**Background**

A police technical service needs a six-wheeled, remote-controlled carrier robot. It takes sensors, tools and supplies to places where officers shouldn't go, turns its load to face the target, and tows a small trailer. The regional units need their first robots this year. Later ones follow at 20 a year.

**Goals**

- Carry 100 kg on 15 degree slopes, with its centre up to 200 mm above its seat.
- Aim the payload by remote control, at least 150 degrees each way.
- Drive at 4.5 km/h or more. Turn on the spot, loaded, on asphalt, within a 1300 mm circle.
- Run a one-hour mission at an average of 300 W.
- Stop by a button on the hull that cuts the drives without software. The loaded robot must not tip.

**Constraints**

- At most 750 mm wide for doorways, 1100 mm long without the trailer coupling, and 600 mm high without payload. Ground clearance at least 80 mm.
- At most 105 kg without payload; four people lift it into a van.
- 24 V on board, 1000 W of drive power.
- Payloads stand on two parallel round tubes, 20 mm in diameter and 491 mm apart. Each has a hole underneath for an 8 mm pin. They are changed without tools.
- The trailer's eye is up to 20 mm thick, takes a 10 mm pin and rests on the robot with up to 200 N. The coupling comes off with hand tools.
- Rain, dust and gravel. Wheel seals must be changeable in a unit's own workshop.
- Parts and labour: about EUR 12,000 a robot, with next to nothing for tooling.

The maker is a medium-sized builder of special vehicles. It has machining, sheet metal, welding, printing and assembly, and regular suppliers for castings, mouldings, extrusions, grinding, coating, electronics and standard drive parts.

**Design reasoning**

**What the ground and the payload ask**

The mass budget is 81.5 kg. I size the drives for 95 kg, so 195 kg loaded. On 15 degrees each side needs 195 × 9.81 × sin 15° × 0.15 m / 2 = 37 Nm at the wheels, and about 4 Nm for rolling: 41 Nm.

**Decisions**

1. **Wheels beside the hull.** Tyres of 300 × 100 mm stand 317.2 mm apart, beside a hull 432 mm wide. This gives 650 mm of width and 934 mm of length. A hull above such wheels would have its floor over 300 mm up and lift the payload by some 200 mm, which costs tipping margin. Here the floor is at 100 mm.

2. **One gearmotor a side, with chains.** Six wheel motors are the alternative. But when one wheel alone has grip, its motor would have to give the whole side's torque, and the cost aim doesn't allow six such motors with brakes and controllers. Each 500 W gearmotor gives 34 Nm at 120 rpm. Sprockets of 12 and 16 teeth make that 44 Nm at 90 rpm, or 5.1 km/h.
   - A loaded turn on level asphalt asks at most 0.8 × 195 × 9.81 × 2/3 × 0.317 / 0.55 × 0.15 = 88 Nm a side, plus 4 for rolling. Driven tyres can't use all their grip sideways, so about 75 Nm is likelier. The peak is 97 Nm, for seconds only.
   - At the motor's 75 Nm peak the chain pulls 75 / 0.0245 = 3060 N. An 08B-1 chain breaks at 17.8 kN.

3. **A chain bay in each side.** An inner wall of 4 mm 6061-T6 and the side wall take the chains between them. Tie rods with spigots in reamed holes line the two walls up, so the welded floor doesn't set the bearings' alignment. The gearmotor slides in slots to tension its chain; acetal slides tension the two axle loops.

4. **Stub axles, served from outside.** Each 20 mm C45 axle runs in two 6204 bearings, 91 mm apart. The outer one locates it and the inner one floats. With the payload turned forward, a front wheel carries about 510 N. In a turn it puts 0.8 × 510 × 150 + 510 × 33 = 78 Nm on the axle where the hub's keyways start. Over about 500 mm³ that is 156 MPa, about half of C45's yield. The load reverses at each turn of the wheel and the keyways are notches, so the fatigue strength has to be worked out before release. The outer housing bolts on from outside, so seal and outer bearing are changed without opening the deck.

5. **Brakes sized by tipping.** Stronger brakes would hold steeper slopes but pitch the robot over. These give 50 Nm a side: 2 × 50 / 0.15 / (195 × 9.81) = 0.35 g. With the payload turned forward, I estimate tipping at 0.39 g. With the frame more than 45 degrees off its zero, the control board limits the rearward torque to the same 100 Nm in all; it must do so at every angle, which the model doesn't have yet. At the budgeted 81.5 kg neither is low enough alone, hence the crawl in the check below.

6. **A welded sheet hull.** A cast hull needs patterns, and a tube frame needs separate covers and more seals. Laser-cut 5052 sheet, mostly 3 mm thick, needs no tooling, bends and welds well, and is frame and enclosure in one. The ends slope at top and bottom. The deck lies on a shim that sets the squeeze of its foam gasket.

7. **Lead batteries.** Lithium would save weight, but lead serves the cost aim. Four 12 V, 17 Ah blocks give 24 V and 34 Ah, or 816 Wh. At 60% use that is 490 Wh, and 490 / 300 = 1.6 hours. They stand low, between two cross members that also carry the electrics.

8. **A worm-driven turntable.** A belt or spur drive would need a brake to hold the payload on a slope; a self-locking worm doesn't. The payload's centre lies 99 mm off the axis, so 15 degrees ask 100 × 9.81 × sin 15° × 0.099 = 25 Nm. The worm gearmotor gives 30 Nm and holds 100. A crossed-roller ring takes load and tilt in 15 mm of height. No cable crosses the joint, so it needs no hard stop; two sensors watch zero and the ends of the range.

9. **A frame of steel tube.** Rails of 30 × 20 × 3 mm S355 reach out to end bars, on which the payload's tubes lie. The rear rail takes 981 / 2 × 164 / 130 = 619 N at each end. At its outer screws that gives 619 × 196 / 1220 mm³, about 100 MPa. In a hard stop up to 950 N make it about 150 MPa. Wing screws draw hooks over the tubes, and two pins locate them.

10. **A plug-in hitch.** A fixed coupling would always add to the length. Two spigots enter sockets in the hull, and stays run up to lugs above them. The wheels' peak pull is 2 × 97 / 0.15 = 1300 N. It shears the two 3.5 mm lock screw points with 68 MPa.

**Making twenty a year**

- Hull, box, brackets, battery tray, cross members: 5052, laser-cut, and bent where they aren't flat. Holes close to bends are drilled afterwards.
- Housings, hubs, turntable disc, spindle, tie rods: 6061, turned, with holes and keyways added. An outer housing's bearing seat and spigot are turned in one chucking.
- Turntable top plate: 10 mm 6061, laser-cut and drilled.
- Axles: turned, milled, ground on the bearing seats.
- Payload frame and hitch: steel tube, bar and plate, welded; the hitch's arms and jaw are screwed to its bar. Brazed bushes keep screws from crushing the tubes.
- Louvres, fan ducts, radio housing: nylon powder printing. At 20 to 40 a year a mould would not pay.
- Visible metal is mostly powder-coated black.

**Bought ready**

Wheels, gearmotors, chains, sprockets, bearings, seals, slewing ring, folding handles, controller, contactor, fans, batteries, sockets and the stop button.

**Cables**

- Battery plus runs through an 80 A fuse and a contactor to the motor controller. Contactor coil and brakes are fed through the stop button's contact, so opening it drops them whatever the control board does.
- Battery cables are 10 mm², motor cables 6 mm². Signal leads to the rear pass through lined slots in the cross members.
- Two cables loop from the turntable box to the radio housing and unplug at the housing.

**Assembly and service**

1. Weld and coat hull, box, frame and hitch. Fit sockets, stop button and fans to the hull.
2. Build each side drive on its inner wall, lower it in and slide it outward until its tie rods' spigots enter the side wall.
3. Bolt on the outer bearings from outside, then fit the floor bars.
4. Fit tray, cross members, batteries and strap.
5. Fit hubs and wheels. Test direction, brakes and stop button with the wheels raised.
6. Close the deck; fit handles and radio housing.
7. Set the finished turntable box on its deck studs, tighten four star knobs and plug it in.

**Check against the brief**

- Payload 100 kg, centre 200 mm up: to be tested with a proof load. The frame is laid out for 220 mm.
- 15 degrees loaded: to be tested. 41 of 44 Nm rated is a thin margin, and gravel rolls harder. If the motors overheat here or stall in the turn below, they need a lower gear, for which the speed leaves room.
- Aiming: met, 170 degrees each way against 150.
- Speed: met with the frame within 45 degrees of its zero, 5.1 km/h against 4.5; missed further off, where the robot may only crawl at 0.3 km/h.
- Turning circle: met about the robot's middle, 2 × √(467² + 325²) = 1140 mm. Loaded turn on asphalt: to be tested. With the payload turned forward the circle is missed: the front axle carries 2 × 510 = 1020 of 1913 N and draws the pivot further ahead than the √(650² − 325²) − 467 = 96 mm that 1300 mm allows. So the control board must refuse turns on the spot until the frame is back within 45 degrees of its zero. At 45 degrees the axles carry 40, 33 and 27% from front to rear. I estimate the pivot 50 mm ahead of the middle, where about 83, 27 and 90% of their grip acts sideways and balances: 0.40 × 0.83 = 0.33 × 0.27 + 0.27 × 0.90. The payload then also stands 99 × sin 45° = 70 mm to one side. The lighter side slips more, and I estimate that this draws the pivot 65 mm toward it. That makes the circle 2 × √(517² + 390²) = 1295 mm, barely within 1300 and on estimates, so it isn't shown. The test has to include this angle, and if it fails, turns must be refused from a smaller one. At worst a turn takes 92 of 97 Nm, and hot windings lower the current limit.
- One-hour mission: to be tested; 1.6 hours by calculation.
- Stop without software: met by the circuit. No tipping: missed without software, to be tested with it. With the payload turned forward, 0.35 g against 0.39 is close, and going down 15 degrees the limit falls to 0.39 × cos 15° = 0.38. At the budgeted 81.5 kg the brakes even give 2 × 50 / 0.15 / (181.5 × 9.81) = 0.37 g, and the 13.5 kg missing from the hull no longer hold its tail down. In metres behind the front axle and above the ground, the limit falls to (195 × 0.19 − 13.5 × 0.31) / (195 × 0.49 − 13.5 × 0.27) = 0.36 g, so at speed a stop by the button could tip the robot. With the frame more than 45 degrees off its zero, the control board must therefore hold it to a crawl of 0.3 km/h, and let the frame past 45 degrees only at that crawl. Even locked wheels can't tip it then on 15 degrees: its centre, 0.18 m behind the front axle and 0.51 m up, would have to rise √(0.18² + 0.51²) − (0.51 × cos 15° + 0.18 × sin 15°) = 0.0016 m, which takes √(2 × 9.81 × 0.0016) = 0.18 m/s, or 0.6 km/h. Within 45 degrees the limit is at least (100 × 0.24 + 81.5 × 0.31) / (181.5 × 0.51) × cos 15° = 0.51 g. Going down 15 degrees, the controller's ramp of 0.25 g alone would ask 0.25 + sin 15° = 0.51 g, so the 100 Nm limit on rearward torque must hold there too. Backing up such a slope takes 2 × 41 = 82 Nm of it. The stop needs no software, but the crawl does: if the board fails to hold it, a stop can still tip the robot. The crawl, and a stop from it going down 15 degrees, are to be tested before release. The model has neither the crawl nor the refusal of turns yet, and both only work round misses that stay open. To mend these, the turntable box must move back: one stud pitch, 146 mm, would put the payload's centre at most 145 − 146 + 99 = 98 mm ahead of the middle, instead of 244. Tipping both ways, turning circle and cables then have to be worked out anew.
- Size: met; 650 of 750 mm wide, 934 of 1100 long, 532 of 600 high over the wing screws.
- Clearance: met, 97 mm under the floor's screw heads against 80.
- Mass: met; 81.5 kg budgeted of 105 allowed. A piece-by-piece estimate of 94 kg, to be weighed, also passes.
- 24 V and 1000 W: met, 2 × 500 W.
- Payload tubes, changed without tools: met in size, with wing screws and 8 mm pins 491 mm apart; the pins' fit is to be tried on a payload.
- Trailer: met for the eye, with a 22 mm jaw and a 10 mm pin. The 200 N rest load is to be tested. The coupling comes off with a hex key.
- Rain, dust and gravel: to be tested. The hull draws air in through filter mats, lets it out through open grilles and isn't watertight. The grilles first need louvres like the inlets'.
- Seal change in the workshop: met.
- Cost and first robots this year: not costed or scheduled; lead times have to be worked out, and parts and labour against EUR 12,000. Sheet metal, printing, lead batteries and two drive motors serve it.

Trade-offs I accept: there is no suspension. Some leads with the same pin-out share a plug type, so they are labelled and tried before closing.

Not acceptable: the brakes have no hand release, so the robot can't be pushed, not even off someone it has pinned. Before the model below is released, both need a self-resetting hand release worked from outside the hull, at the cost of dearer brakes and one more opening to seal. Until then this need is missed. Still to be worked out are the stroke and force of the brakes' levers, with the gearmotors' maker; a pull that can be reached with either end of the robot against a wall; and cables that let the gearmotors slide and the deck come off. The model below still lacks this hand release.

design.py (build123d, millimetres) builds the pieces and their assembly, and ends with product, the parts list, where each made piece names the folder of its shop programs. Its other words: bodies: what moves as one, the first standing still; joins: how the copies of a body hold; joints: a tree, each at 0 in the pose drawn; after: joints that move first; holds_by: the pair that keeps a setting, or hand, or load; loose: taken away before the rest moves; stops: copies that meet at the end of a range; couples: gears, screws, belts and cables; rolls: how it runs on the floor; cables: drawn only; order: each copy with the way it comes from, and how far; show: about six seconds of the product at work; comes_out: pulls right out; along: threaded on before the wire is fixed; carries: the load of its use; yearly: how many are made in a year; spec: the ratings, loads, sizes and flows of such a product; drives: what moves each axis; tools: tool points with their payload. Part 1 of 4:

FILE: design.py
"""Six-wheeled, skid-steered carrier robot with a turntable frame and a plug-in hitch."""
import math

from build123d import *


# x points to the robot's right, y forward, z up; heights are measured from the ground.
SIDES = (-1, 1)
PITCH = {3: 0.5, 4: 0.7, 5: 0.8, 6: 1, 8: 1.25}  # ISO metric coarse threads
CLEAR = {3: 3.4, 4: 4.5, 5: 5.5, 6: 6.6, 8: 9}
CLINCH_HOLE, STANDOFF_HOLE, STANDOFF_L, CLINCH_STUD = {4: 5.4, 5: 6.4, 6: 8.7}, 4.2, 12, 4


def sin(degrees):
    return math.sin(math.radians(degrees))


def cos(degrees):
    return math.cos(math.radians(degrees))


def ring(diameter, count, start=0):
    """Points on a bolt circle."""
    return [(diameter / 2 * cos(start + 360 * k / count), diameter / 2 * sin(start + 360 * k / count)) for k in range(count)]


def corners(a, b, x=0, y=0):
    """The four points a and b to either side of (x, y)."""
    return [(x + i * a, y + j * b) for i in SIDES for j in SIDES]


def shifted(centre, points):
    return [(centre[0] + x, centre[1] + y) for x, y in points]


def centres(length, pitch, small, large):
    """Centre distance of two wheels under a chain or belt that is so many pitches long."""
    free = length - (small + large) / 2
    return pitch / 4 * (free + math.sqrt(free**2 - 2 * ((large - small) / math.pi) ** 2))


# Wheels: 4.00-4 diamond tread on a rim of two welded halves with a 4 inch seat
TYRE_R, TYRE_W, WHEEL_X = 150, 100, 275
TREAD_PITCHES, TREAD_DEPTH, TREAD_BLOCK, TREAD_LEAN, CROWN_R = 42, 3.5, 12, 9.7, 68
RIM_SEAT, RIM_HALF, RIM_LIP, RIM_T = 51, 32, 63, 2
WHEEL_BOLTS = ring(70, 5)
VALVE_Z, VALVE_R = 14, 41

# Chain drive: ISO 606 08B-1, 17 mm over its pins and up to 3.9 more at the clip of a connecting link
CHAIN_PITCH, ROLLER_D, LINK_H, TOOTH_W, CHAIN_W, CHAIN_CLIP = 12.7, 8.5, 11.8, 7, 17, 3.9
SPROCKET_L, SPROCKET_HUB, TOOTH_RINGS, DRIVE_SPROCKET_L, DRIVE_SPROCKET_HUB = 48, 36, (6, 35), 40, 33
AXLE_TEETH, DRIVE_TEETH, LOOP_LINKS, DRIVE_LINKS = 16, 12, 66, 44
LOOP_RUN_LINKS, LOOP_SLACK = (LOOP_LINKS - AXLE_TEETH) // 2, 0.6  # a new loop closes with this much to spare
AXLE_Z, WHEELBASE = TYRE_R, LOOP_RUN_LINKS * CHAIN_PITCH - LOOP_SLACK / 2
AXLE_YS = (-WHEELBASE, 0, WHEELBASE)
DRIVE_C, DRIVE_Z = centres(DRIVE_LINKS, CHAIN_PITCH, DRIVE_TEETH, AXLE_TEETH), 230
DRIVE_Y = WHEELBASE - math.sqrt(DRIVE_C**2 - (DRIVE_Z - AXLE_Z) ** 2)  # each gearmotor drives its front axle
AXLE_PR, DRIVE_PR = (CHAIN_PITCH / 2 / sin(180 / z) for z in (AXLE_TEETH, DRIVE_TEETH))
POST_FOOT_D, POST_FOOT_T, SLIDE_POST_D, SLIDE_POST_L, SLIDE_PLAY = 50, 5, 20, 60, 0.5
SLIDE_D, SLIDE_Y, SLIDE_DIP, SLIDE_TRAVEL = 36, 70, 6.5, 40  # as set, a slide leaves 4 mm of sag; pushed right down, it takes up 14 mm of chain
SLIDE_BORE, SLIDE_L, SLIDE_Z = SLIDE_POST_D + SLIDE_PLAY, SLIDE_POST_L - POST_FOOT_T - SLIDE_PLAY, AXLE_Z + AXLE_PR - SLIDE_DIP + LINK_H / 2 + SLIDE_D / 2
WEAR_TAPE = (50, 560, 1)  # on the floor, 7.5 mm under the lower runs
GEARBOX_BOLTS, GEARBOX_THREAD, GEARBOX_HALF, GEARBOX_W = corners(32, 32), 16, 44, 84
MOTOR_D, MOTOR_L, MOTOR_UP, MOTOR_IN, BRAKE_L, ENCODER_L, TERMINAL_Y = 84, 135, 30, 44, 26, 14, 134

# Hull
HULL_X, WALL, SKIN, BEND_R = 216, 3, 3, 4
INSIDE_X = HULL_X - WALL
FLOOR_Z, CHIN_Z, KNEE_Z, DECK_Z, DECK_T = 100, 140, 260, 315, 3
END_Y, DECK_Y, FLOOR_Y = 443, 390, 378
SLOPE_RISE, CHIN_RISE = DECK_Z - DECK_T - KNEE_Z, CHIN_Z - FLOOR_Z
SLOPE_L = SLOPE_RISE / sin(45)
GASKET_T, GASKET_W, SHIM_T, RIM_PLATE_T = 1.5, 7.5, 1, 6  # the deck is screwed down on the shim, and squeezes the foam by a third, inboard of every screw and stud
RIM_Z = DECK_Z - DECK_T - SHIM_T
RIM_Y = END_Y - SLOPE_RISE - SKIN * sin(45)
HATCH, HATCH_R, SINK = (372, 734), 4, {3: 6.8, 4: 9}
RIVET_D, RIVET_HOLE, RIVET_HEAD, RIVET_Z, RIVET_YS = 4, 4.1, 7, 295, [70 * k for k in range(-5, 6)]
LEDGE_L, LEDGE_H, LEDGE_T = 720, 18, 2  # riveted inside a side wall, it carries the deck rim
DECK_SCREWS = [(s * 203, 69 * (k - 5.5)) for s in SIDES for k in range(12)] + [(68 * k, s * 379.5) for s in SIDES for k in range(-2, 3)]
STUD_X, STUD_YS, STUD_L = 199, [86 + 146 * k for k in range(-2, 2)], 20
STUDS = [(s * STUD_X, y) for s in SIDES for y in STUD_YS]
KNOBS = [(s * STUD_X, y) for s in SIDES for y in STUD_YS[1::2]]

# A hull end is drawn looking at its upright face; on its slope, y runs down from the top edge as a negative size
FACE = Plane.XZ
SLOPE = Plane((0, SLOPE_RISE, DECK_Z - DECK_T), x_dir=(1, 0, 0), z_dir=(0, -1, 1))
REAR, FRONT = Pos(0, -END_Y, 0), Rot(0, 0, 180) * Pos(0, -END_Y, 0)
ENDS = (REAR, FRONT)
HANDLE_X, DOUBLER_W, DOUBLER_T, DOUBLER_TOP, DOUBLER_FOOT = 147, 128, 2, 5, 247
HANDLE_SCREWS = [(-44, -16.5), (0, -16.5), (44, -16.5), (-35.5, -58), (35.5, -58)]
HANDLE_HOLES = [p for s in SIDES for p in shifted((s * HANDLE_X, 0), HANDLE_SCREWS)]
HANDLE_T, HINGE_S, HINGE_H, BAIL_D, BAIL_X, BAIL_L, GRIP_D = 2.5, 32, 8.5, 8, 54.5, 42.5, 13
DOUBLER_SCREW_Z, FRONT_DOUBLER_XS, REAR_DOUBLER_XS, REAR_FLAP_X = 253, (-56, 56), (16, 56), 10
LUG_X, LUG_S, LUG_H, LUG_T, LUG_R, LUG_HOLE = 205, 65, 9, 4, 7, 7
SLEEVE_X, SLEEVE_Z, SLEEVE_OUT, SLEEVE_D, SLEEVE_BORE, SLEEVE_FLANGE = 190.5, 161, 9, 28, 20, 34
LOCK_AT, LOCK_D, LOCK_L, DOG_D, DOG_L, DOG_HOLE = 4.5, 5, 10, 3.5, 2.5, 3.7  # from below, a dog-point screw in each sleeve enters its spigot; a pull of 1300 N shears the two with 68 MPa
SOCKETS, SOCKET_D, SOCKET_BORE, CODING_D, CODING_T = [(-72, -38), (72, -38)], 15, 12, 21, 1
SOCKET_KEYS = {"lamp": 30, "bumper": 60, "charging": 90, "supply": 120, "control": 150}  # degrees between a plug's two keys, so that none fits another's socket
STOP_AT, STOP_HOLE = (0, -40), 22.3  # IEC 60947-5-1 mounting hole
VENT_X, VENT_Z, VENT_D, VENT_FLANGE, VENT_T, LOUVRE_DEPTH, VENT_SCREWS = 116, 201, 96, 122, 3, 9, corners(47, 27)
FAN_SIZE, FAN_T, FAN_SCREWS, DUCT_T, FILTER_T = 92, 25, corners(41.25, 41.25), 16, 3  # 92 mm fan
DUCT, DUCT_SCREWS, DUCT_PEGS, DUCT_PEG_D = (118, 100), ring(109, 2), ring(109, 2, 15), 3  # under the louvre, they hold the duct while its filter is changed
GRILLES, GRILLE_D = [(-139, 221), (-60, 179), (60, 179), (139, 221)], 45
CLIP_Z, CLIP_T = 160, 1.5
RECESS_W, RECESS_H, RECESS_Z, RECESS_DEPTH, RECESS_T = 62, 66, 199, 15, 2
ROCKER_AT, CHARGE_AT, GAUGE_AT = (-13, 12), (14, 10), (0, -18)
ROCKER_HOLE, GAUGE_HOLE = (12.9, 19.2), (42, 14)
BOW_Y, BOW_HALF, BOW_D, BOW_WALL, BOW_W, BOW_T, BOW_FOOT = 328, 57, 20, 2, 27, 3, 26
BOW_SCREWS, BOW_HIGH = corners(72, 7.5), {"rear": 15, "front": 37}
BOW_HOLES = [p for s in SIDES for p in shifted((0, s * BOW_Y), BOW_SCREWS)]

# Radio housing on the front slope, drawn like the hull end: y from the upright face, z from the ground
RADIO_HALF, RADIO_WALL, RADIO_CHEEK, RADIO_COVER = 60, 3, 7, 1.5
RADIO_LINE = [(50, 350), (23, 350), (3, 328), (3, 265)]
RADIO_SOCKETS, RADIO_FEET, RADIO_PORT = [(-37, 333), (-12, 333)], [(-42, -52), (42, -52)], (-18, -48)
RECEIVER_AT, AERIAL_AT, AERIAL_HOLE, PORT_HOLE = (17, -34), (45, 32), 7, 20

# Side drives
INNER_X, INNER_T, INNER_Y, INNER_TOP, INNER_END_TOP = 136, 4, 362, 280, 240
INNER_WINDOWS = [((-172, 198), (126, 128)), ((165, 150), (116, 36)), ((-42, 250), (98, 26))]  # middle and size
BAY_X = INNER_X + INNER_T
AXLE_D, COLLAR_D, KEY, KEY_DEPTH, KEY_RISE = 20, 25, 6, 3.5, 2.8  # DIN 6885 keys 6 x 6
JOURNAL_D = AXLE_D + 0.01  # k6: tight in the bearings, and without play in sprocket and hub
SPACER_BORE, END_THREAD, HUB_FLANGE, HUB_T, WASHER_T = AXLE_D + 0.1, 18, 84, 12, 2
BEARING_D, BEARING_W, SEAL_D, SEAL_W, SPACER_D, SPACER_L = 47, 14, 40, 7, 28, 11  # 6204; DIN 3760 seal 28 x 40 x 7
SEAT_D, SLIDING_SEAT_D, FLOAT = BEARING_D - 0.02, BEARING_D + 0.02, 2  # the outer seat is N7 and locates the axle; the inner one is H7 and straight through, and its bearing floats
INNER_BEARING_X, OUTER_BEARING_X = 126, 217
SPROCKET_X = INNER_BEARING_X + BEARING_W + SPACER_L
CHAIN_XS = [SPROCKET_X + z + TOOTH_W / 2 for z in TOOTH_RINGS]  # drive chain and rear loop, front loop: 12 mm between their pins, 8.7 to the housing screws and 4.7 to the gearmotor's bolts
COLLAR_X, DRIVE_SPROCKET_X, SLEEVE_RING_X = SPROCKET_X + SPROCKET_L, SPROCKET_X + TOOTH_RINGS[0], OUTER_BEARING_X + BEARING_W
HUB_X, HUB_END, CLAMP_GAP = SLEEVE_RING_X + SPACER_L, 281, 0.5
# A side's torque passes from ring to ring of the double sprockets, so an axle's keys carry one wheel's only. With 2.5 mm of flank, in a loaded turn
# on the spot (38 Nm a wheel) and at the drive's peak on one wheel (97 Nm): long key 39 and 99 MPa, a hub's two keys 34 and 86, output key 77 and 100.
LONG_KEY_L, HUB_KEY_L, OUTPUT_KEY_L = 45, 36, 36
HOUSING_D, HOUSING_HOLE, HOUSING_FLANGE, HOUSING_T, OUTER_FLANGE_T, HOUSING_SCREWS = 56, 56.2, 87, 8, 6, ring(75, 4, 45)
HOUSING_IN, SEAL_AT = 5, 2  # an outer housing reaches so far into the hull, and its seal stands so far off the bearing
CIRCLIP_D, CIRCLIP_T, CIRCLIP_GROOVE = 49.5, 1.75, 1.85  # DIN 472, 47 x 1.75
# Only the tie rods' spigots, in reamed holes, place an inner wall: an axle's bearings stand within 0.25 mm, or 9 minutes of arc, and the welded floor has no say
TIE_Z, TIE_D, TIE_THREAD, TIE_HOLE, TIE_PLAY, TIE_SPIGOT_L, TIE_WASHER_T = 225, 12, 12, 9, 0.04, 2.5, 3
BAR_W, BAR_H, BAR_L, BAR_Y, BAR_SIDE_YS, BAR_FLOOR_YS, BAR_THREAD, BAR_HOLE = 12, 20, 130, 160, (-35, 35), (-56, 0, 56), 14, 7  # wide holes let a floor bar follow floor and wall by 1 mm
FLOOR_TOP = FLOOR_Z + SKIN
INNER_FOOT, BAR_Z = FLOOR_TOP + 1.5, FLOOR_TOP + BAR_H / 2
LONG_KEY_X, HUB_KEY_X, OUTPUT_KEY_X = SPROCKET_X + SPROCKET_L / 2, HUB_X + CLAMP_GAP + HUB_KEY_L / 2, DRIVE_SPROCKET_X + 1 + OUTPUT_KEY_L / 2
OUTPUT_END = DRIVE_SPROCKET_X + DRIVE_SPROCKET_L - CLAMP_GAP - INNER_X
AXLE_SCREWS = [p for y in AXLE_YS for p in shifted((y, AXLE_Z), HOUSING_SCREWS)]
TIES = [(y, TIE_Z) for y in AXLE_YS]
BAR_SCREWS = [(e * BAR_Y + y, BAR_Z) for e in SIDES for y in BAR_SIDE_YS]
FLOOR_SCREWS = [(s * (INNER_X - BAR_W / 2), e * BAR_Y + y) for s in SIDES for e in SIDES for y in BAR_FLOOR_YS]

# Batteries and electrics
BATTERY, BATTERY_YS, POLE_X, POLE_Y = (181, 76, 167), [-227 + 76 * k for k in range(4)], 76, 22
TRAY_T, TRAY_HALF, TRAY_L, TRAY_Y, TRAY_WINDOW = 2, 97, 372, -113, (130, 280)  # 190 mm between its flanges, for blocks up to 183.5
SIDE_PAD, SIDE_PAD_T, SIDE_PAD_Z = (290, 12), 6, FLOOR_TOP + 11.5  # on the tray's flanges, squeezed 1.5 mm
TRAY_SCREWS = corners(70, 176, 0, TRAY_Y)
BATTERY_TOP = FLOOR_TOP + TRAY_T + BATTERY[2]
CROSS_HALF, CROSS_T, CROSS_FOOT, CROSS_TOP, CROSS_WING, CROSS_ZS = 159, 3, 125, 268, 13, (207, 256)
CROSS_YS = (TRAY_Y - CROSS_HALF - CROSS_T, TRAY_Y + CROSS_HALF + CROSS_T)
CROSS_SCREWS = [(TRAY_Y + e * (CROSS_HALF - CROSS_WING), z) for e in SIDES for z in CROSS_ZS]
PAD_T, STRAP_T, STRAP_Z, STRAP_SCREW = 5, 6, BATTERY_TOP + 3.5, 12
STRAP_HALF = CROSS_HALF + CROSS_T + STRAP_SCREW
END_PAD, END_PAD_T, END_PAD_Z = (30, 120), 8, 192  # squeezed 1 mm; behind the pads, studs and stand-offs lie flush
LANE_X, LANE_Z, LANE, FOOT_T = -106, 164, (66, 16), 4
CONTROLLER_AT, CONTROLLER_SCREWS = (58, 172), corners(49, 38)
CONTACTOR_AT, CONTACTOR_SCREWS = (-22, 170), [(0, -36), (0, 36)]
FUSE_AT, FUSE_SCREWS = (-76, 170), [(0, -30), (0, 30)]
DIODE_AT, DIODE_SCREWS = (-40, 240), [(-15, 0), (15, 0)]
REAR_MEMBER_SCREWS = shifted(CONTROLLER_AT, CONTROLLER_SCREWS) + shifted(CONTACTOR_AT, CONTACTOR_SCREWS) + shifted(FUSE_AT, FUSE_SCREWS) + shifted(DIODE_AT, DIODE_SCREWS)
CONVERTER_AT, CONVERTER_SCREWS = (0, 228), [(-42, 0), (42, 0)]
BOARD_T, BOARD_HOLE, CONTROL_BOARD, CONTROL_AT, CONTROL_HOLES = 1.6, 3.2, (176, 58), (0, 156), corners(83, 24) + [(0, -14), (0, 14)]
REAR_PLUGS = ("supply", "stop", "coil", "left fan", "right fan", "controller", "gauge", "rear lamp", "rear bumper")
FRONT_PLUGS = ("front bumper", "box", "right motor", "receiver", "left motor", "converter", "front lamp")
CONTROL_PLUGS = {name: (66 - 16.5 * k, -22) for k, name in enumerate(REAR_PLUGS)} | {name: (22 * (k - 3), 22) for k, name in enumerate(FRONT_PLUGS)}

# Turntable box
BOX_X, BOX_Y, BOX_L, BOX_TOP, BOX_T = 159, 86, 350, 435, 3
CARRIER_T, CARRIER_ENDS = 6, (-140, 108)  # from the turntable's axis; clamped under the box top, it takes the payload at about 70 MPa
FLANGE, FLANGE_T, FLANGE_OPENING = (426, 364), 4, (300, 330)
BOX_Z = DECK_Z + FLANGE_T
GROMMETS, BOX_CABLES = [(-56, 341, 12), (-85, 335, 10)], (7.8, 5.8)
TURN_Y, DISC_D, DISC_T, PLATE_T, PLATE_HALF, PLATE_Z = 145, 172, 14, 10, 80, 450
PLATE_SCREWS, PLATE_LOCK = ring(40, 6), [(0, 0), (0, 33)]
DISC_BORE, SPINDLE_FLANGE, RAIN_SEAL_W, SINK_D, PLATE_THREAD, CENTRE_THREAD = 95, 80, 8, 9.5, 12, 10  # a lip seal 80 x 95 x 8 lies flush with the disc
RING_BORE, RING_D, RING_W, RING_Z = 55, 120, 15, 426  # crossed-roller ring RU85
RING_OUTER, RING_INNER, RING_SINK = ring(105, 8, 22.5), ring(65, 8, 22.5), 5.5
PILLARS, DISC_SCREWS = ring(152, 4), ring(152, 4, 45)
PILLAR_D, PILLAR_L, PILLAR_HOLE, PILLAR_PRESS, PILLAR_SPIGOT_L, DRIVE_PLATE_T = 14, 20, 10, 0.04, 5.5, 4
CARRIER_Z = BOX_TOP - BOX_T - CARRIER_T
DRIVE_PLATE_Z = CARRIER_Z - PILLAR_L - DRIVE_PLATE_T
# Worm gearbox of size 40, whose hollow shaft slides onto the spindle
WORM_HALF, WORM_H, WORM_OFFSET, WORM_PILOT, WORM_SCREWS, WORM_THREAD = 50, 71, 40, 60, ring(75, 4, 45), 12
WORM_MOTOR_D, WORM_MOTOR_L, HOLLOW_D, HOLLOW_L, WORM_WHEEL_D, WORM_WHEEL_W = 60, 120, 30, 78, 62, 18
NECK_D, SHANK_TOP, SHANK_END, SPINDLE_KEY_Z = 28, 410, 352, 379  # its key bears 69 MPa at the 67 Nm that the wheels' peak can put on the payload
TURN_RANGE, SENSOR_R, SENSOR_L, FLAG_Z, FLAG_L, FLAG_THREAD = 170, 61, 30, 418, 55, 13  # no cable crosses this joint, so it has no hard stop
SENSORS, SENSOR_Z = {"zero": (0, -SENSOR_R), "limit": (0, SENSOR_R)}, FLAG_Z - 5.8  # the second sees the flag about 7 degrees past either end of the range
TURN_BOARD, TURN_BOARD_AT, TURN_HOLES = (84, 48), (-62, -86), corners(37, 19)
TURN_PLUGS = {"supply": (-4, -18), "control": (-22, -18), "motor": (25, 18), "encoder": (9, 18), "limit": (-22, 18), "zero": (-6, 18)}

# Payload frame; it and the hitch bar are of 30 x 20 tube
TUBE_W, TUBE_H, TUBE_WALL, END_BAR_WALL, TUBE_R, CAP_T = 30, 20, 3, 2, 4, 2
BUSH_D, BUSH_GAP = {5: 10, 8: 14}, 0.2  # brazed into a tube, so that a screw can't crush it
FRAME_Z = PLATE_Z + PLATE_T
RAIL_Y, RAIL_HALF, RAIL_SCREW_XS = 65, 226, (-50, 0, 50)
RAIL_SCREWS = [(x, e * RAIL_Y) for e in SIDES for x in RAIL_SCREW_XS]
PEG_D, PEG_H, PEG_SHANK = 8, 7, 6
END_BAR_X, END_BAR_L, FRAME_PIN_Y = RAIL_HALF + TUBE_W / 2, 358, -41
END_BAR_Y = RAIL_Y + TUBE_W / 2 - END_BAR_L / 2
CLAMP_YS, TAB_X, TAB_T, TAB_W, TAB_H = (-232, 44), 228, 6, 34, 47
POST_D, POST_BORE, POST_L, HOOK_T, HOOK_L, HOOK_FOOT = 21, CLEAR[8], 30, 15, 21, 15
PAYLOAD_TUBE, CLAMP_BITE = 20, 1  # the payload's tube lifts a hook this far off its seat, so that the wing screw squeezes it
GUIDE_Z, GUIDE_THREAD, GUIDE_SLOT, KEYHOLE_D, CLAMP_LIFT = 24.5, 12, 5.8, 10, 10
POST_X = RAIL_HALF + TUBE_W + POST_D / 2
PEG_X = POST_X - POST_D / 2 - HOOK_L / 2  # the locating pins stand in line with the arches of the hooks
WING_TURNS = (55, 100, 40, -40)

# Hitch: y runs toward the robot from the shoulders of its spigots
ARM_D, ARM_L, SPIGOT_D, SPIGOT_L, HITCH_L = 25, 82, 19.7, 30, 404
GROOVE_D, GROOVE_ENDS, O_RING_CORD = 16, (8, 12), 2.5  # its O-ring is squeezed by a fifth, and keeps the spigot from rattling
STAY_D, STAY_FOOT, CLEVIS_L, STAY_GAP, STAY_TIP, STAY_THREAD = 12, 70, 36, 8, 19, 17
CLEVIS_TURN = 5  # each clevis is locked turned on its stay, so that its fork straddles the upright lug
LUG_AT = SLOPE.from_local_coords((LUG_X, -LUG_S, DOUBLER_T + LUG_H))
STAY_LEAN = math.degrees(math.atan2(LUG_X - SLEEVE_X, LUG_AT.Z - SLEEVE_Z))
STAY_RUN, STAY_RISE = STAY_FOOT + SLEEVE_OUT + LUG_AT.Y, math.hypot(LUG_X - SLEEVE_X, LUG_AT.Z - SLEEVE_Z) - ARM_D / 2
STAY_ANGLE, STAY_L = math.degrees(math.atan2(STAY_RISE, STAY_RUN)), math.hypot(STAY_RUN, STAY_RISE) - CLEVIS_L - STAY_GAP
JAW_W, JAW_H, JAW_T, JAW_PIN, JAW_NOSE, JAW_DROP = 64, 30, 4, 29, 15, 4
HITCH_SCREWS = [(-SLEEVE_X, 0), (SLEEVE_X, 0), (0, -JAW_DROP)]
PIN_D, PIN_L, PIN_DOWN, BOSS_D, BOSS_L = 10, 80, 37, 20, 10
LOOP_D, LOOP_R, LOOP_RUN, LOOP_GAP = 8, 14, 46, 0.5
PIN_Y = -ARM_L - TUBE_H - JAW_PIN
HITCH_TILT = math.degrees(math.atan2(PIN_DOWN - SPIGOT_D / 2, SPIGOT_L - PIN_Y - PIN_D / 2))
HITCH = Pos(5, -501, (SPIGOT_L - 1) * sin(HITCH_TILT) + SPIGOT_D / 2 * cos(HITCH_TILT)) * Rot(-HITCH_TILT, 0, 0)

UP, DOWN = (Align.CENTER, Align.CENTER, Align.MIN), (Align.CENTER, Align.CENTER, Align.MAX)


# ---------------------------------------------------------------- features that many pieces share


def strip(points, thickness, radius):
    """Section of bent sheet: one face runs through the points, and the metal lies to its left."""
    face = [Vector(p) for p in points]
    left = [Vector(a.Y - b.Y, b.X - a.X).normalized() for a, b in zip(face, face[1:])]
    back = [p + (a + b) * (thickness / (1 + a.dot(b))) for p, a, b in zip(face, left[:1] + left, left + left[-1:])]
    with BuildSketch() as section:
        Polygon(*face, *back[::-1], align=None)
        for k in range(1, len(face) - 1):
            outer, inner = (face[k], back[k]) if left[k - 1].cross(left[k]).Z > 0 else (back[k], face[k])
            fillet(section.vertices().sort_by_distance(outer)[0], radius + thickness)
            fillet(section.vertices().sort_by_distance(inner)[0], radius)
    return section.sketch


def half_section(*points):
    """Half the section of a round piece, from (radius, z); a third number chamfers that corner."""
    with BuildSketch() as section:
        Polygon(*[p[:2] for p in points], align=None)
        for p in points:
            if len(p) == 3:
                chamfer(section.vertices().sort_by_distance(p[:2])[0], p[2])
    return Plane.XZ * section.sketch


def holes(plane, points, diameter, depth):
    with Locations(plane), Locations(*points):
        Cylinder(diameter / 2, depth, align=DOWN, mode=Mode.SUBTRACT)


def blind_holes(plane, points, diameter, depth):
    """Drilled holes that end in the drill's point."""
    holes(plane, points, diameter, depth)
    with Locations(plane.offset(-depth)), Locations(*points):
        Cone(0, diameter / 2, 0.3 * diameter, align=DOWN, mode=Mode.SUBTRACT)


def blind_threads(plane, points, size, depth):
    """Tapped holes, drilled three pitches deeper than the thread."""
    holes(plane, points, size, depth)
    blind_holes(plane, points, round(size - PITCH[size], 1), depth + 3 * PITCH[size])


def top(z):
    return Plane.XY.offset(z)


def underside(z):
    """The face at z, seen from below."""
    return Plane((0, 0, z), x_dir=(1, 0, 0), z_dir=(0, 0, -1))


def hexagon(flats):
    with BuildSketch() as shape:
        RegularPolygon(flats / 2, 6, major_radius=False)
    return shape.sketch


def keyed_bore(keys=1):
    """An H7 bore with its DIN 6885 keyway toward +x, and with keys=2 a second one opposite."""
    with BuildSketch() as shape:
        Circle(AXLE_D / 2)
        with PolarLocations(0, keys):
            Rectangle(AXLE_D / 2 + KEY_RISE, KEY, align=(Align.MIN, Align.CENTER))
    return shape.sketch


def keyway(z, length, side=1):
    with BuildSketch(Plane((side * (AXLE_D / 2 - KEY_DEPTH), 0, z), x_dir=(0, 0, 1), z_dir=(side, 0, 0))) as slot:
        SlotOverall(length, KEY)
    extrude(slot.sketch, KEY, mode=Mode.SUBTRACT)


def tube_section(width, height, wall=TUBE_WALL):
    with BuildSketch() as section:
        RectangleRounded(width, height, TUBE_R)
        RectangleRounded(width - 2 * wall, height - 2 * wall, TUBE_R - wall, mode=Mode.SUBTRACT)
    return section.sketch


def round_hatch(margin):
    with BuildSketch() as shape:
        RectangleRounded(HATCH[0] + 2 * margin, HATCH[1] + 2 * margin, HATCH_R + margin)
    return shape.sketch


def make_ring(bore, outside, length, edge=0):
    """A plain ring on z = 0: washers, spacers, bearing rings, seals."""
    with BuildPart() as part:
        Cylinder(outside / 2, length, align=UP)
        Hole(bore / 2)
        if edge:
            chamfer(part.edges().filter_by(GeomType.CIRCLE), edge)
    return part.part


# ---------------------------------------------------------------- hull


def make_floor():
    with BuildPart() as part:
        Box(2 * INSIDE_X, 2 * FLOOR_Y, SKIN, align=UP)
        holes(top(SKIN), FLOOR_SCREWS, BAR_HOLE, SKIN)
        holes(top(SKIN), TRAY_SCREWS, CLEAR[5], SKIN)
    return part.part


def make_side_wall():
    half = [(END_Y - CHIN_RISE, FLOOR_Z), (END_Y, CHIN_Z), (END_Y, KNEE_Z), (END_Y - RIM_Z + KNEE_Z, RIM_Z)]
    with BuildPart() as part:
        with BuildSketch() as outline:
            Polygon(*half, *[(-y, z) for y, z in half[::-1]], align=None)
            fillet(outline.vertices().filter_by_position(Axis.Y, FLOOR_Z, KNEE_Z), BEND_R + SKIN)
        extrude(amount=WALL)
        holes(top(WALL), [(y, AXLE_Z) for y in AXLE_YS], HOUSING_HOLE, WALL)
        holes(top(WALL), AXLE_SCREWS, CLINCH_HOLE[6], WALL)
        holes(top(WALL), TIES, TIE_HOLE, WALL)
        with Locations(top(WALL)), Locations(*[(y, RIVET_Z) for y in RIVET_YS]):
            CounterSinkHole(RIVET_HOLE / 2, RIVET_HEAD / 2, WALL, 90)
    return part.part


def make_ledge():
    with BuildPart() as part:
        with Locations((0, RIM_Z - RIM_PLATE_T)):
            Box(LEDGE_L, LEDGE_H, LEDGE_T, align=(Align.CENTER, Align.MAX, Align.MAX))
        holes(Plane.XY, [(y, RIVET_Z) for y in RIVET_YS], RIVET_HOLE, LEDGE_T)
    return part.part


def end_plate():
    """What both hull ends share: the bends, and the holes for handles, sockets and hitch sleeves."""
    line = [(SLOPE_RISE, KNEE_Z + SLOPE_RISE), (0, KNEE_Z), (0, CHIN_Z), (CHIN_RISE, FLOOR_Z), (END_Y - FLOOR_Y, FLOOR_Z)]
    with BuildPart() as part:
        extrude(Plane.YZ * strip(line, SKIN, BEND_R), INSIDE_X, both=True)
        holes(SLOPE, HANDLE_HOLES, CLINCH_HOLE[4], SKIN)
        holes(SLOPE, SOCKETS, SOCKET_D + 0.2, SKIN)
        holes(FACE, [(s * SLEEVE_X, SLEEVE_Z) for s in SIDES], SLEEVE_D, SKIN)
    return part.part


def make_rear_plate():
    with BuildPart() as part:
        add(end_plate())
        holes(SLOPE, [STOP_AT], STOP_HOLE, SKIN)
        holes(FACE, [(s * VENT_X, VENT_Z) for s in SIDES], VENT_D, SKIN)
        holes(FACE, [(s * VENT_X + x, VENT_Z + z) for s in SIDES for x, z in VENT_SCREWS], CLEAR[4], SKIN)
        holes(FACE, [(s * VENT_X + x, VENT_Z + z) for s in SIDES for x, z in DUCT_PEGS], DUCT_PEG_D + 0.3, SKIN)
        with Locations(FACE), Locations(*[(s * VENT_X + x, VENT_Z + z) for s in SIDES for x, z in DUCT_SCREWS]):
            CounterSinkHole(CLEAR[3] / 2, SINK[3] / 2, SKIN, 90)
        holes(FACE, doubler_screws(REAR_DOUBLER_XS), CLINCH_HOLE[4], SKIN)
        with BuildSketch(FACE), Locations((0, RECESS_Z)):
            RectangleRounded(RECESS_W, RECESS_H, 2)
        extrude(amount=-SKIN, mode=Mode.SUBTRACT)
    return part.part


def make_front_plate():
    with BuildPart() as part:
        add(end_plate())
        holes(FACE, GRILLES, GRILLE_D, SKIN)
        holes(FACE, doubler_screws(FRONT_DOUBLER_XS) + [(0, CLIP_Z)], CLINCH_HOLE[4], SKIN)
        holes(SLOPE, RADIO_FEET, CLINCH_HOLE[4], SKIN)
        holes(SLOPE, [RADIO_PORT], PORT_HOLE, SKIN)  # cable way
    return part.part


def make_recess_tray():
    half, depth = RECESS_H / 2, RECESS_DEPTH
    with BuildPart() as part:
        extrude(Plane.YZ * strip([(half, depth), (half, 0), (-half, 0), (-half, depth)], RECESS_T, RECESS_T), RECESS_W / 2, both=True)
        with BuildSketch():
            with Locations(ROCKER_AT):
                Rectangle(*ROCKER_HOLE)
            with Locations(GAUGE_AT):
                Rectangle(*GAUGE_HOLE)
            with Locations(CHARGE_AT):
                Circle(SOCKET_D / 2 + 0.1)
        extrude(amount=-RECESS_T, mode=Mode.SUBTRACT)
    return part.part


def make_recess_cheek():
    with BuildPart() as part:
        with BuildSketch() as outline:
            Rectangle(RECESS_H + 2 * RECESS_T, RECESS_DEPTH + RECESS_T, align=(Align.CENTER, Align.MAX))
            fillet(outline.vertices().group_by(Axis.Y)[0], 2 * RECESS_T)
        extrude(amount=RECESS_T)
    return part.part


def make_socket_sleeve():
    r, flange = SLEEVE_D / 2 - 0.05, SLEEVE_FLANGE / 2
    with BuildPart() as part:
        revolve(half_section((0, -34), (r, -34, 1), (r, 0), (flange, 0), (flange, SLEEVE_OUT, 1), (0, SLEEVE_OUT)), Axis.Z)
        blind_holes(top(SLEEVE_OUT), [(0, 0)], SLEEVE_BORE, SPIGOT_L + 2)
        chamfer(part.edges().group_by(Axis.Z)[-1].sort_by(SortBy.RADIUS)[0], 0.5)
        holes(FACE.offset(flange), [(0, SLEEVE_OUT - LOCK_AT)], LOCK_D, flange)
    return part.part


def make_deck_rim():
    with BuildPart() as part:
        with BuildSketch():
            Rectangle(2 * INSIDE_X, 2 * RIM_Y)
            add(round_hatch(0), mode=Mode.SUBTRACT)
        extrude(amount=RIM_PLATE_T)
        holes(top(RIM_PLATE_T), DECK_SCREWS, 4, RIM_PLATE_T)
        holes(top(RIM_PLATE_T), STUDS, 6, RIM_PLATE_T)
    return part.part


def make_deck_shim():
    with BuildPart() as part:
        with BuildSketch():
            RectangleRounded(2 * HULL_X - 2, 2 * DECK_Y - 3, 3)
            add(round_hatch(GASKET_W + 0.5), mode=Mode.SUBTRACT)
        extrude(amount=SHIM_T)
        holes(top(SHIM_T), DECK_SCREWS, CLEAR[4], SHIM_T)
        holes(top(SHIM_T), STUDS, CLEAR[6], SHIM_T)
    return part.part


def make_deck_gasket():
    with BuildPart() as part:
        with BuildSketch():
            add(round_hatch(GASKET_W))
            add(round_hatch(0), mode=Mode.SUBTRACT)
        extrude(amount=GASKET_T)
    return part.part


def make_deck():
    with BuildPart() as part:
        with BuildSketch():
            RectangleRounded(2 * HULL_X, 2 * DECK_Y, 4)
        extrude(amount=DECK_T)
        with Locations(top(DECK_T)), Locations(*DECK_SCREWS):
            CounterSinkHole(CLEAR[4] / 2, SINK[4] / 2, DECK_T, 90)
        holes(top(DECK_T), STUDS, CLEAR[6], DECK_T)
        holes(top(DECK_T), BOW_HOLES, CLINCH_HOLE[4], DECK_T)
    return part.part


def doubler_screws(xs):
    return [(s * (HANDLE_X + x), DOUBLER_SCREW_Z) for s in SIDES for x in xs]


def make_doubler(xs=FRONT_DOUBLER_XS, flap_from=None):
    """Spreads a handle's load over the knee of the hull. At the rear its flap stops short of the vent."""
    start, half = SLOPE.from_local_coords((0, -DOUBLER_TOP)), DOUBLER_W / 2
    with BuildPart() as part:
        extrude(Plane.YZ * strip([(0, DOUBLER_FOOT), (0, KNEE_Z), (start.Y, start.Z)], DOUBLER_T, 3), half, both=True)
        if flap_from:
            with BuildSketch(SLOPE.offset(DOUBLER_T)), Locations((flap_from, 4 - SLOPE_L)):
                Rectangle(DOUBLER_W, 30, align=Align.MAX)
            extrude(amount=-20, mode=Mode.SUBTRACT)
        short = part.edges().filter_by(GeomType.LINE).filter_by(lambda e: abs(e.length - DOUBLER_T) < 0.01).group_by(Axis.Z)
        fillet(short[0] + short[-1], 4)
        holes(SLOPE.offset(DOUBLER_T), HANDLE_SCREWS, CLEAR[4], DOUBLER_T)
        holes(FACE.offset(DOUBLER_T), [(x, DOUBLER_SCREW_Z) for x in xs], CLEAR[4], DOUBLER_T)
    return part.part


def make_right_doubler():
    return make_doubler(REAR_DOUBLER_XS, REAR_FLAP_X)


def make_left_doubler():
    return mirror(make_right_doubler(), Plane.YZ)


def make_lug():
    with BuildPart() as part:
        with BuildSketch():
            Circle(LUG_R)
            Rectangle(2 * LUG_R, LUG_H, align=(Align.CENTER, Align.MAX))
            Circle(LUG_HOLE / 2, mode=Mode.SUBTRACT)  # for the 6 mm pin of a DIN 71752 clevis, which leans with its stay
        extrude(amount=LUG_T / 2, both=True)
    return part.part


def make_bow_bracket(end):
    high = BOW_HIGH[end]
    with BuildPart() as part:
        extrude(Plane.XZ * strip([(0, high), (0, 0), (BOW_FOOT, 0)], BOW_T, BOW_T), BOW_W / 2, both=True)
        fillet(part.edges().filter_by(Axis.Z).group_by(Axis.X)[-1], 3)
        with BuildSketch(Plane.YZ), Locations((0, high)):
            Circle(BOW_W / 2)
            Rectangle(BOW_W, BOW_W, align=(Align.CENTER, Align.MAX), mode=Mode.SUBTRACT)
        extrude(amount=BOW_T)
        holes(top(BOW_T), [(x - BOW_HALF, y) for x, y in BOW_SCREWS if x > 0], CLEAR[4], BOW_T)
    return part.part


def make_bow_tube():
    with BuildPart() as part:
        add(make_ring(BOW_D - 2 * BOW_WALL, BOW_D, 2 * BOW_HALF))
        holes(FACE.offset(BOW_D / 2), [(0, BOW_HALF)], 3, BOW_D / 2)  # vents the tube for welding
    return part.part


def make_clip():
    with BuildPart() as part:
        extrude(Plane.YZ * strip([(-16, 12), (-16, 0), (0, 0)], CLIP_T, CLIP_T), 7, both=True)
        Cylinder(7, CLIP_T, align=UP)
        holes(top(CLIP_T), [(0, 0)], CLEAR[4], CLIP_T)
    return part.part


def make_louvre():
    depth, inside = LOUVRE_DEPTH, VENT_D / 2 - 2.5
    with BuildPart() as part:
        with Locations(*[Pos(0, 11 * (k - 3.5), (VENT_T - depth) / 2) * Rot(-45, 0, 0) for k in range(8)]):
            Box(VENT_D, 15, 1.6)
        with Locations((0, 0, VENT_T)):
            Box(2.5, VENT_D, VENT_T + depth, align=DOWN)
            Cylinder(inside + 1, VENT_T + depth, align=DOWN, mode=Mode.INTERSECT)
        revolve(half_section((inside, -depth), (VENT_D / 2 - 0.3, -depth, 0.6), (VENT_D / 2 - 0.3, 0), (VENT_FLANGE / 2, 0), (VENT_FLANGE / 2, VENT_T, 1), (inside, VENT_T, 0.8)), Axis.Z)
        Box(2 * VENT_FLANGE, 110, 4 * depth, mode=Mode.INTERSECT)
        holes(top(VENT_T), VENT_SCREWS, CLEAR[4], VENT_T)
    return part.part


def make_fan_duct():
    with BuildPart() as part:
        with BuildSketch():
            RectangleRounded(*DUCT, 24)
        extrude(amount=-DUCT_T)
        holes(Plane.XY, [(0, 0)], VENT_D, LOUVRE_DEPTH - SKIN + FILTER_T)
        holes(Plane.XY, [(0, 0)], FAN_SIZE - 4, DUCT_T)
        holes(Plane.XY, VENT_SCREWS, 5, 12)  # for heat-set inserts M4
        holes(Plane.XY, FAN_SCREWS, 3.3, DUCT_T)
        holes(Plane.XY, DUCT_SCREWS, 4, 8)  # for heat-set inserts M3
        with Locations(*DUCT_PEGS):
            Cylinder(DUCT_PEG_D / 2, SKIN - 0.5, align=UP)
        chamfer(part.edges().group_by(Axis.Z)[-1], 0.5)
    return part.part


def make_filter():
    with BuildPart() as part:
        Cylinder(VENT_D / 2 - 0.5, FILTER_T, align=UP)
    return part.part


def radio_screws():
    """The planes of the four screws in the radio housing's cover."""
    a, b, c = (Vector(0, *p) for p in RADIO_LINE[1:])
    slant = Vector(1, 0, 0).cross(a - b)
    return [Plane(p + Vector(s * (RADIO_HALF - RADIO_CHEEK / 2), 0, 0), x_dir=(1, 0, 0), z_dir=way) for p, way in (((a + b) / 2, slant), (c + Vector(0, 0, 17), (0, -1, 0))) for s in SIDES]


def make_radio_cover():
    with BuildPart() as part:
        extrude(Plane.YZ * strip(RADIO_LINE, RADIO_COVER, 2), RADIO_HALF, both=True)
        for plane in radio_screws():
            holes(plane, [(0, 0)], CLEAR[3], RADIO_COVER)
        holes(top(RADIO_LINE[0][1]), [AERIAL_AT], AERIAL_HOLE, RADIO_COVER)
    return part.part


def make_radio_housing():
    back, front = RADIO_LINE[0][0], RADIO_LINE[-1][0]
    with BuildPart() as part:
        with BuildSketch(Plane.YZ) as side:
            Polygon(*RADIO_LINE[:3], (front, KNEE_Z + front), (back, KNEE_Z + back), align=None)
            fillet(side.vertices().filter_by(lambda v: v.X < back - 1 and v.Y > KNEE_Z + back), 2 + RADIO_COVER)
            add(strip(RADIO_LINE[:3] + [(front, KNEE_Z)], RADIO_COVER, 2), mode=Mode.SUBTRACT)
        extrude(amount=RADIO_HALF, both=True)
        floor = KNEE_Z + RADIO_WALL / sin(45)
        with BuildSketch(Plane.YZ):
            Polygon((0, floor), (back - RADIO_WALL, floor + back - RADIO_WALL), (back - RADIO_WALL, 360), (0, 360), align=None)
        extrude(amount=RADIO_HALF - RADIO_CHEEK, both=True, mode=Mode.SUBTRACT)
        holes(FACE.offset(RADIO_WALL - back), RADIO_SOCKETS, SOCKET_D + 0.4, RADIO_WALL)
        holes(SLOPE.offset(RADIO_WALL), RADIO_FEET, CLEAR[4], RADIO_WALL)
        holes(SLOPE.offset(RADIO_WALL), [RADIO_PORT], PORT_HOLE + 0.6, RADIO_WALL)
        for plane in radio_screws():
            holes(plane.offset(-RADIO_COVER), [(0, 0)], 4, 8)  # for heat-set inserts M3
    return part.part


# ---------------------------------------------------------------- side drives


def make_inner_wall():
    aim = math.degrees(math.atan2(DRIVE_Z - AXLE_Z, DRIVE_Y - WHEELBASE))
    with BuildPart() as part:
        with BuildSketch() as outline:
            Polygon((-INNER_Y, INNER_FOOT), (INNER_Y, INNER_FOOT), (INNER_Y, INNER_END_TOP), (DRIVE_Y + GEARBOX_HALF + 10, INNER_TOP), (CROSS_YS[0], INNER_TOP), (-INNER_Y, INNER_END_TOP), align=None)
            fillet(outline.vertices(), 8)
            for middle, size in INNER_WINDOWS:
                with Locations(middle):
                    RectangleRounded(*size, 12, mode=Mode.SUBTRACT)
            with Locations((DRIVE_Y, DRIVE_Z)):  # the gearmotor slides along its chain to tension it
                SlotCenterToCenter(8, 30, rotation=aim, mode=Mode.SUBTRACT)
                with Locations(*GEARBOX_BOLTS):
                    SlotCenterToCenter(8, CLEAR[8], rotation=aim, mode=Mode.SUBTRACT)
            with Locations(*[(s * SLIDE_Y, SLIDE_Z + SLIDE_DIP - SLIDE_TRAVEL / 2) for s in SIDES]):
                SlotCenterToCenter(SLIDE_TRAVEL, CLEAR[8], rotation=90, mode=Mode.SUBTRACT)
        extrude(amount=INNER_T)
        holes(top(INNER_T), [(y, AXLE_Z) for y in AXLE_YS], HOUSING_HOLE, INNER_T)
        holes(top(INNER_T), AXLE_SCREWS, CLEAR[6], INNER_T)
        holes(top(INNER_T), TIES, TIE_HOLE, INNER_T)
        holes(top(INNER_T), BAR_SCREWS + CROSS_SCREWS, CLINCH_HOLE[5], INNER_T)
    return part.part


def make_floor_bar():
    with BuildPart() as part:
        Box(BAR_W, BAR_L, BAR_H)
        blind_threads(underside(-BAR_H / 2), [(0, y) for y in BAR_FLOOR_YS], 5, BAR_THREAD)
        holes(Plane.YZ.offset(BAR_W / 2), [(y, 0) for y in BAR_SIDE_YS], BAR_HOLE, BAR_W)
    return part.part


def make_tie_rod():
    """z = 0 is the shoulder that bears on the inner wall."""
    length, r, spigot = INSIDE_X - BAY_X, TIE_D / 2, (TIE_HOLE - TIE_PLAY) / 2
    low, high = -TIE_SPIGOT_L, length + TIE_SPIGOT_L
    with BuildPart() as part:
        revolve(half_section((0, low), (spigot, low, 0.5), (spigot, 0), (r, 0), (r, length), (spigot, length), (spigot, high, 0.5), (0, high)), Axis.Z)
        blind_threads(top(high), [(0, 0)], 6, TIE_THREAD)
        blind_threads(underside(low), [(0, 0)], 6, TIE_THREAD)
    return part.part

def make_outer_housing():
    """Goes on from outside, with its bearing and seal; z = 0 is the face that bears on the side wall."""
    seat, r, flange = OUTER_BEARING_X - HULL_X, HOUSING_D / 2, HOUSING_FLANGE / 2
    shoulder, rib = seat + BEARING_W, SEAL_D / 2 - 2
    stop, end = shoulder + SEAL_AT, shoulder + SEAL_AT + SEAL_W + 1
    with BuildPart() as part:
        revolve(half_section((SEAT_D / 2, -HOUSING_IN, 0.8), (r, -HOUSING_IN, 0.8), (r, 0), (flange, 0, 0.5), (flange, OUTER_FLANGE_T, 0.5), (r, OUTER_FLANGE_T), (r, end, 1), (SEAL_D / 2, end, 0.8),
                             (SEAL_D / 2, stop), (rib, stop), (rib, shoulder + 0.5), (SEAL_D / 2, shoulder + 0.5), (SEAL_D / 2, shoulder), (SEAT_D / 2, shoulder)), Axis.Z)
        holes(top(seat), [(0, 0)], CIRCLIP_D, CIRCLIP_GROOVE)
        holes(top(OUTER_FLANGE_T), HOUSING_SCREWS, CLEAR[6], OUTER_FLANGE_T)
    return part.part


def make_inner_housing():
    """z = 0 is the face that bears on the inner wall."""
    start, r, bore = INNER_BEARING_X - INNER_X - FLOAT, HOUSING_D / 2, SLIDING_SEAT_D / 2
    end = start + BEARING_W + 2 * FLOAT
    with BuildPart() as part:
        revolve(half_section((bore, start, 0.8), (r, start, 0.5), (r, -HOUSING_T), (HOUSING_FLANGE / 2, -HOUSING_T, 0.5), (HOUSING_FLANGE / 2, 0, 0.5), (r, 0), (r, end, 0.8), (bore, end, 0.8)), Axis.Z)
        holes(Plane.XY, HOUSING_SCREWS, 6, HOUSING_T)
    return part.part


def make_axle():
    """z = 0 is the collar's inner face. Both ends stop short, so that the end screws clamp what sits on them."""
    inner, outer, collar, r = INNER_BEARING_X + CLAMP_GAP - COLLAR_X, HUB_END - CLAMP_GAP - COLLAR_X, OUTER_BEARING_X - COLLAR_X, JOURNAL_D / 2
    with BuildPart() as part:
        revolve(half_section((0, inner), (r, inner, 1), (r, 0), (COLLAR_D / 2, 0, 0.3), (COLLAR_D / 2, collar, 0.3), (r, collar), (r, outer, 1), (0, outer)), Axis.Z)
        keyway(LONG_KEY_X - COLLAR_X, LONG_KEY_L)
        for side in SIDES:
            keyway(HUB_KEY_X - COLLAR_X, HUB_KEY_L, side)
        blind_threads(top(outer), [(0, 0)], 8, END_THREAD)
        blind_threads(underside(inner), [(0, 0)], 8, END_THREAD)
    return part.part


def make_short_spacer():
    return make_ring(SPACER_BORE, SPACER_D, SPACER_L, 0.4)


def make_hub():
    """z = 0 is the face that carries the rim."""
    start, end = HUB_X - WHEEL_X + RIM_T, HUB_END - WHEEL_X + RIM_T
    with BuildPart() as part:
        revolve(half_section((AXLE_D / 2, start, 0.5), (20, start, 1), (20, -HUB_T), (HUB_FLANGE / 2, -HUB_T, 0.5), (HUB_FLANGE / 2, 0, 0.5), (15, 0), (15, end, 0.5), (AXLE_D / 2, end, 0.5)), Axis.Z)
        extrude(top(start) * keyed_bore(2), end - start, mode=Mode.SUBTRACT)
        holes(Plane.XY, WHEEL_BOLTS, 8, HUB_T)
    return part.part


def make_slide_post():
    """Its bolt clamps metal only, and its wide foot spreads the chain's push over the inner wall."""
    r, bore = SLIDE_POST_D / 2, CLEAR[8] / 2
    with BuildPart() as part:
        revolve(half_section((bore, 0), (POST_FOOT_D / 2, 0, 0.5), (POST_FOOT_D / 2, POST_FOOT_T, 0.5), (r, POST_FOOT_T), (r, SLIDE_POST_L, 0.5), (bore, SLIDE_POST_L)), Axis.Z)
    return part.part


def make_chain_slide():
    return make_ring(SLIDE_BORE, SLIDE_D, SLIDE_L, 1)


def make_battery_tray():
    with BuildPart() as part:
        extrude(Plane.XZ * strip([(-TRAY_HALF, 18), (-TRAY_HALF, 0), (TRAY_HALF, 0), (TRAY_HALF, 18)], TRAY_T, TRAY_T), TRAY_L / 2, both=True)
        holes(top(TRAY_T), [(x, y - TRAY_Y) for x, y in TRAY_SCREWS], CLEAR[5], TRAY_T)
        with BuildSketch():
            RectangleRounded(*TRAY_WINDOW, 15)
        extrude(amount=TRAY_T, mode=Mode.SUBTRACT)
    return part.part


def cross_member(lane):
    """A web whose face at y = 0 carries the electrics; its wings reach back to the inner walls, its tab takes the battery strap."""
    wing, low, web = CROSS_T + CROSS_WING + 10, CROSS_ZS[0] - 12, INNER_X - 16
    with BuildPart() as part:
        extrude(top(low) * strip([(-INNER_X, wing), (-INNER_X, 0), (INNER_X, 0), (INNER_X, wing)], CROSS_T, BEND_R), CROSS_TOP - low)
        with BuildSketch(FACE), Locations((0, CROSS_FOOT)):
            RectangleRounded(2 * web, CROSS_ZS[1] - CROSS_FOOT, 6, align=(Align.CENTER, Align.MIN))
        extrude(amount=-CROSS_T)
        extrude(Plane.YZ * strip([(CROSS_T, low), (CROSS_T, STRAP_Z), (-STRAP_SCREW - 10, STRAP_Z)], CROSS_T, BEND_R), 14, both=True)
        with BuildSketch(FACE), Locations((lane, LANE_Z)):
            SlotOverall(*LANE, rotation=90)
        extrude(amount=-CROSS_T, mode=Mode.SUBTRACT)
        holes(Plane.YZ.offset(INNER_X), [(CROSS_T + CROSS_WING, z) for z in CROSS_ZS], CLEAR[5], 2 * INNER_X)
        holes(top(STRAP_Z), [(0, -STRAP_SCREW)], CLINCH_HOLE[5], CROSS_T)
    return part.part


def make_rear_member():
    with BuildPart() as part:
        add(cross_member(LANE_X))
        holes(FACE, REAR_MEMBER_SCREWS, CLINCH_STUD, CROSS_T)
    return part.part


def make_front_member():
    with BuildPart() as part:
        add(cross_member(-LANE_X))
        holes(FACE, shifted(CONVERTER_AT, CONVERTER_SCREWS), CLINCH_STUD, CROSS_T)
        holes(FACE, shifted(CONTROL_AT, CONTROL_HOLES), STANDOFF_HOLE, CROSS_T)
    return part.part


def make_battery_strap():
    with BuildPart() as part:
        with BuildSketch():
            RectangleRounded(28, 2 * STRAP_HALF + 20, 5)
        extrude(amount=STRAP_T)
        holes(top(STRAP_T), [(0, s * STRAP_HALF) for s in SIDES], CLEAR[5], STRAP_T)
    return part.part


def make_pad(size, thickness):
    with BuildPart() as part:
        with BuildSketch():
            RectangleRounded(*size, 2)
        extrude(amount=thickness)
    return part.part


def make_battery_pad():
    return make_pad((26, 2 * CROSS_HALF - 12), PAD_T)


def make_end_pad():
    return make_pad(END_PAD, END_PAD_T)


def make_side_pad():
    return make_pad(SIDE_PAD, SIDE_PAD_T)


def make_board(size, mounts):
    with BuildPart() as part:
        Box(*size, BOARD_T, align=UP)
        holes(top(BOARD_T), mounts, BOARD_HOLE, BOARD_T)
    return part.part


def make_control_board():
    return make_board(CONTROL_BOARD, CONTROL_HOLES)


def make_turntable_board():
    return make_board(TURN_BOARD, TURN_HOLES)


# ---------------------------------------------------------------- turntable


def make_box_flange():
    with BuildPart() as part:
        with BuildSketch():
            RectangleRounded(*FLANGE, 10)
            RectangleRounded(*FLANGE_OPENING, 30, mode=Mode.SUBTRACT)  # the drive goes in here
        extrude(amount=FLANGE_T)
        holes(top(FLANGE_T), [(x, y - BOX_Y) for x, y in STUDS if y > STUD_YS[0]], 7, FLANGE_T)
    return part.part


def make_box_hood():
    half, high = BOX_L / 2, BOX_TOP - BOX_Z
    with BuildPart() as part:
        extrude(Plane.YZ * strip([(half, 0), (half, high), (-half, high), (-half, 0)], BOX_T, BOX_T), BOX_X, both=True)
        holes(top(high), [(0, TURN_Y - BOX_Y)], RING_D + 0.3, BOX_T)  # centres the slewing ring
        holes(top(high), shifted((0, TURN_Y - BOX_Y), PILLARS + DISC_SCREWS), CLEAR[6], BOX_T)
        for x, z, d in GROMMETS:
            holes(FACE.offset(BOX_T - half), [(x, z - BOX_Z)], d, BOX_T)
    return part.part


def make_box_side():
    with BuildPart() as part:
        with BuildSketch() as outline:
            Rectangle(BOX_L - 2 * BOX_T, BOX_TOP - BOX_Z - BOX_T, align=(Align.CENTER, Align.MIN))
            fillet(outline.vertices().group_by(Axis.Y)[-1], BOX_T)
        extrude(amount=BOX_T)
    return part.part


def make_carrier():
    back, front = CARRIER_ENDS
    with BuildPart() as part:
        with BuildSketch():
            with Locations((0, (back + front) / 2)):
                Rectangle(2 * (BOX_X - BOX_T), front - back)
            Circle(RING_D / 2 + 2, mode=Mode.SUBTRACT)
        extrude(amount=CARRIER_T)
        holes(top(CARRIER_T), PILLARS, PILLAR_HOLE, CARRIER_T)
        holes(top(CARRIER_T), DISC_SCREWS, CLEAR[6], CARRIER_T)
    return part.part


def make_disc():
    seat = RING_Z + RING_W - BOX_TOP
    with BuildPart() as part:
        revolve(half_section((RING_D / 2, 0, 0.5), (DISC_D / 2, 0, 0.5), (DISC_D / 2, DISC_T, 0.5), (DISC_BORE / 2, DISC_T, 0.5), (DISC_BORE / 2, seat), (RING_D / 2, seat)), Axis.Z)
        holes(top(DISC_T), RING_OUTER, 5, DISC_T - seat)
        holes(top(DISC_T), PILLARS + DISC_SCREWS, 6, DISC_T)
    return part.part


def make_spindle():
    """z = 0 is the face that lies on the bearing's inner ring."""
    base = RING_Z + RING_W
    high, shoulder, end, pilot, shank, neck = PLATE_Z - base, SHANK_TOP - base, SHANK_END - base, RING_BORE / 2 - 0.02, AXLE_D / 2 - 0.01, NECK_D / 2
    with BuildPart() as part:
        revolve(half_section((0, end), (shank, end, 1), (shank, shoulder), (neck, shoulder), (neck, -12), (pilot, -12, 0.8), (pilot, 0), (SPINDLE_FLANGE / 2, 0, 1), (SPINDLE_FLANGE / 2, high, 0.5), (0, high)), Axis.Z)
        keyway(SPINDLE_KEY_Z - base, LONG_KEY_L)
        holes(top(high), RING_INNER, CLEAR[5], high)
        holes(top(high), RING_INNER, SINK_D, RING_SINK)
        blind_threads(top(high), PLATE_SCREWS, 5, PLATE_THREAD)
        blind_threads(top(high), PLATE_LOCK[:1], 6, CENTRE_THREAD)
        holes(top(high), PLATE_LOCK[1:], 6, high)
        blind_threads(FACE.offset(neck), [(0, FLAG_Z - base)], 6, FLAG_THREAD)
    return part.part


def make_top_plate():
    with BuildPart() as part:
        with BuildSketch():
            Circle(DISC_D / 2)
            Rectangle(2 * DISC_D, 2 * PLATE_HALF, mode=Mode.INTERSECT)
        extrude(amount=PLATE_T)
        holes(top(PLATE_T), PLATE_SCREWS, CLEAR[5], PLATE_T)
        holes(top(PLATE_T), PLATE_LOCK, CLEAR[6], PLATE_T)
        holes(top(PLATE_T), RAIL_SCREWS, 5, PLATE_T)
    return part.part
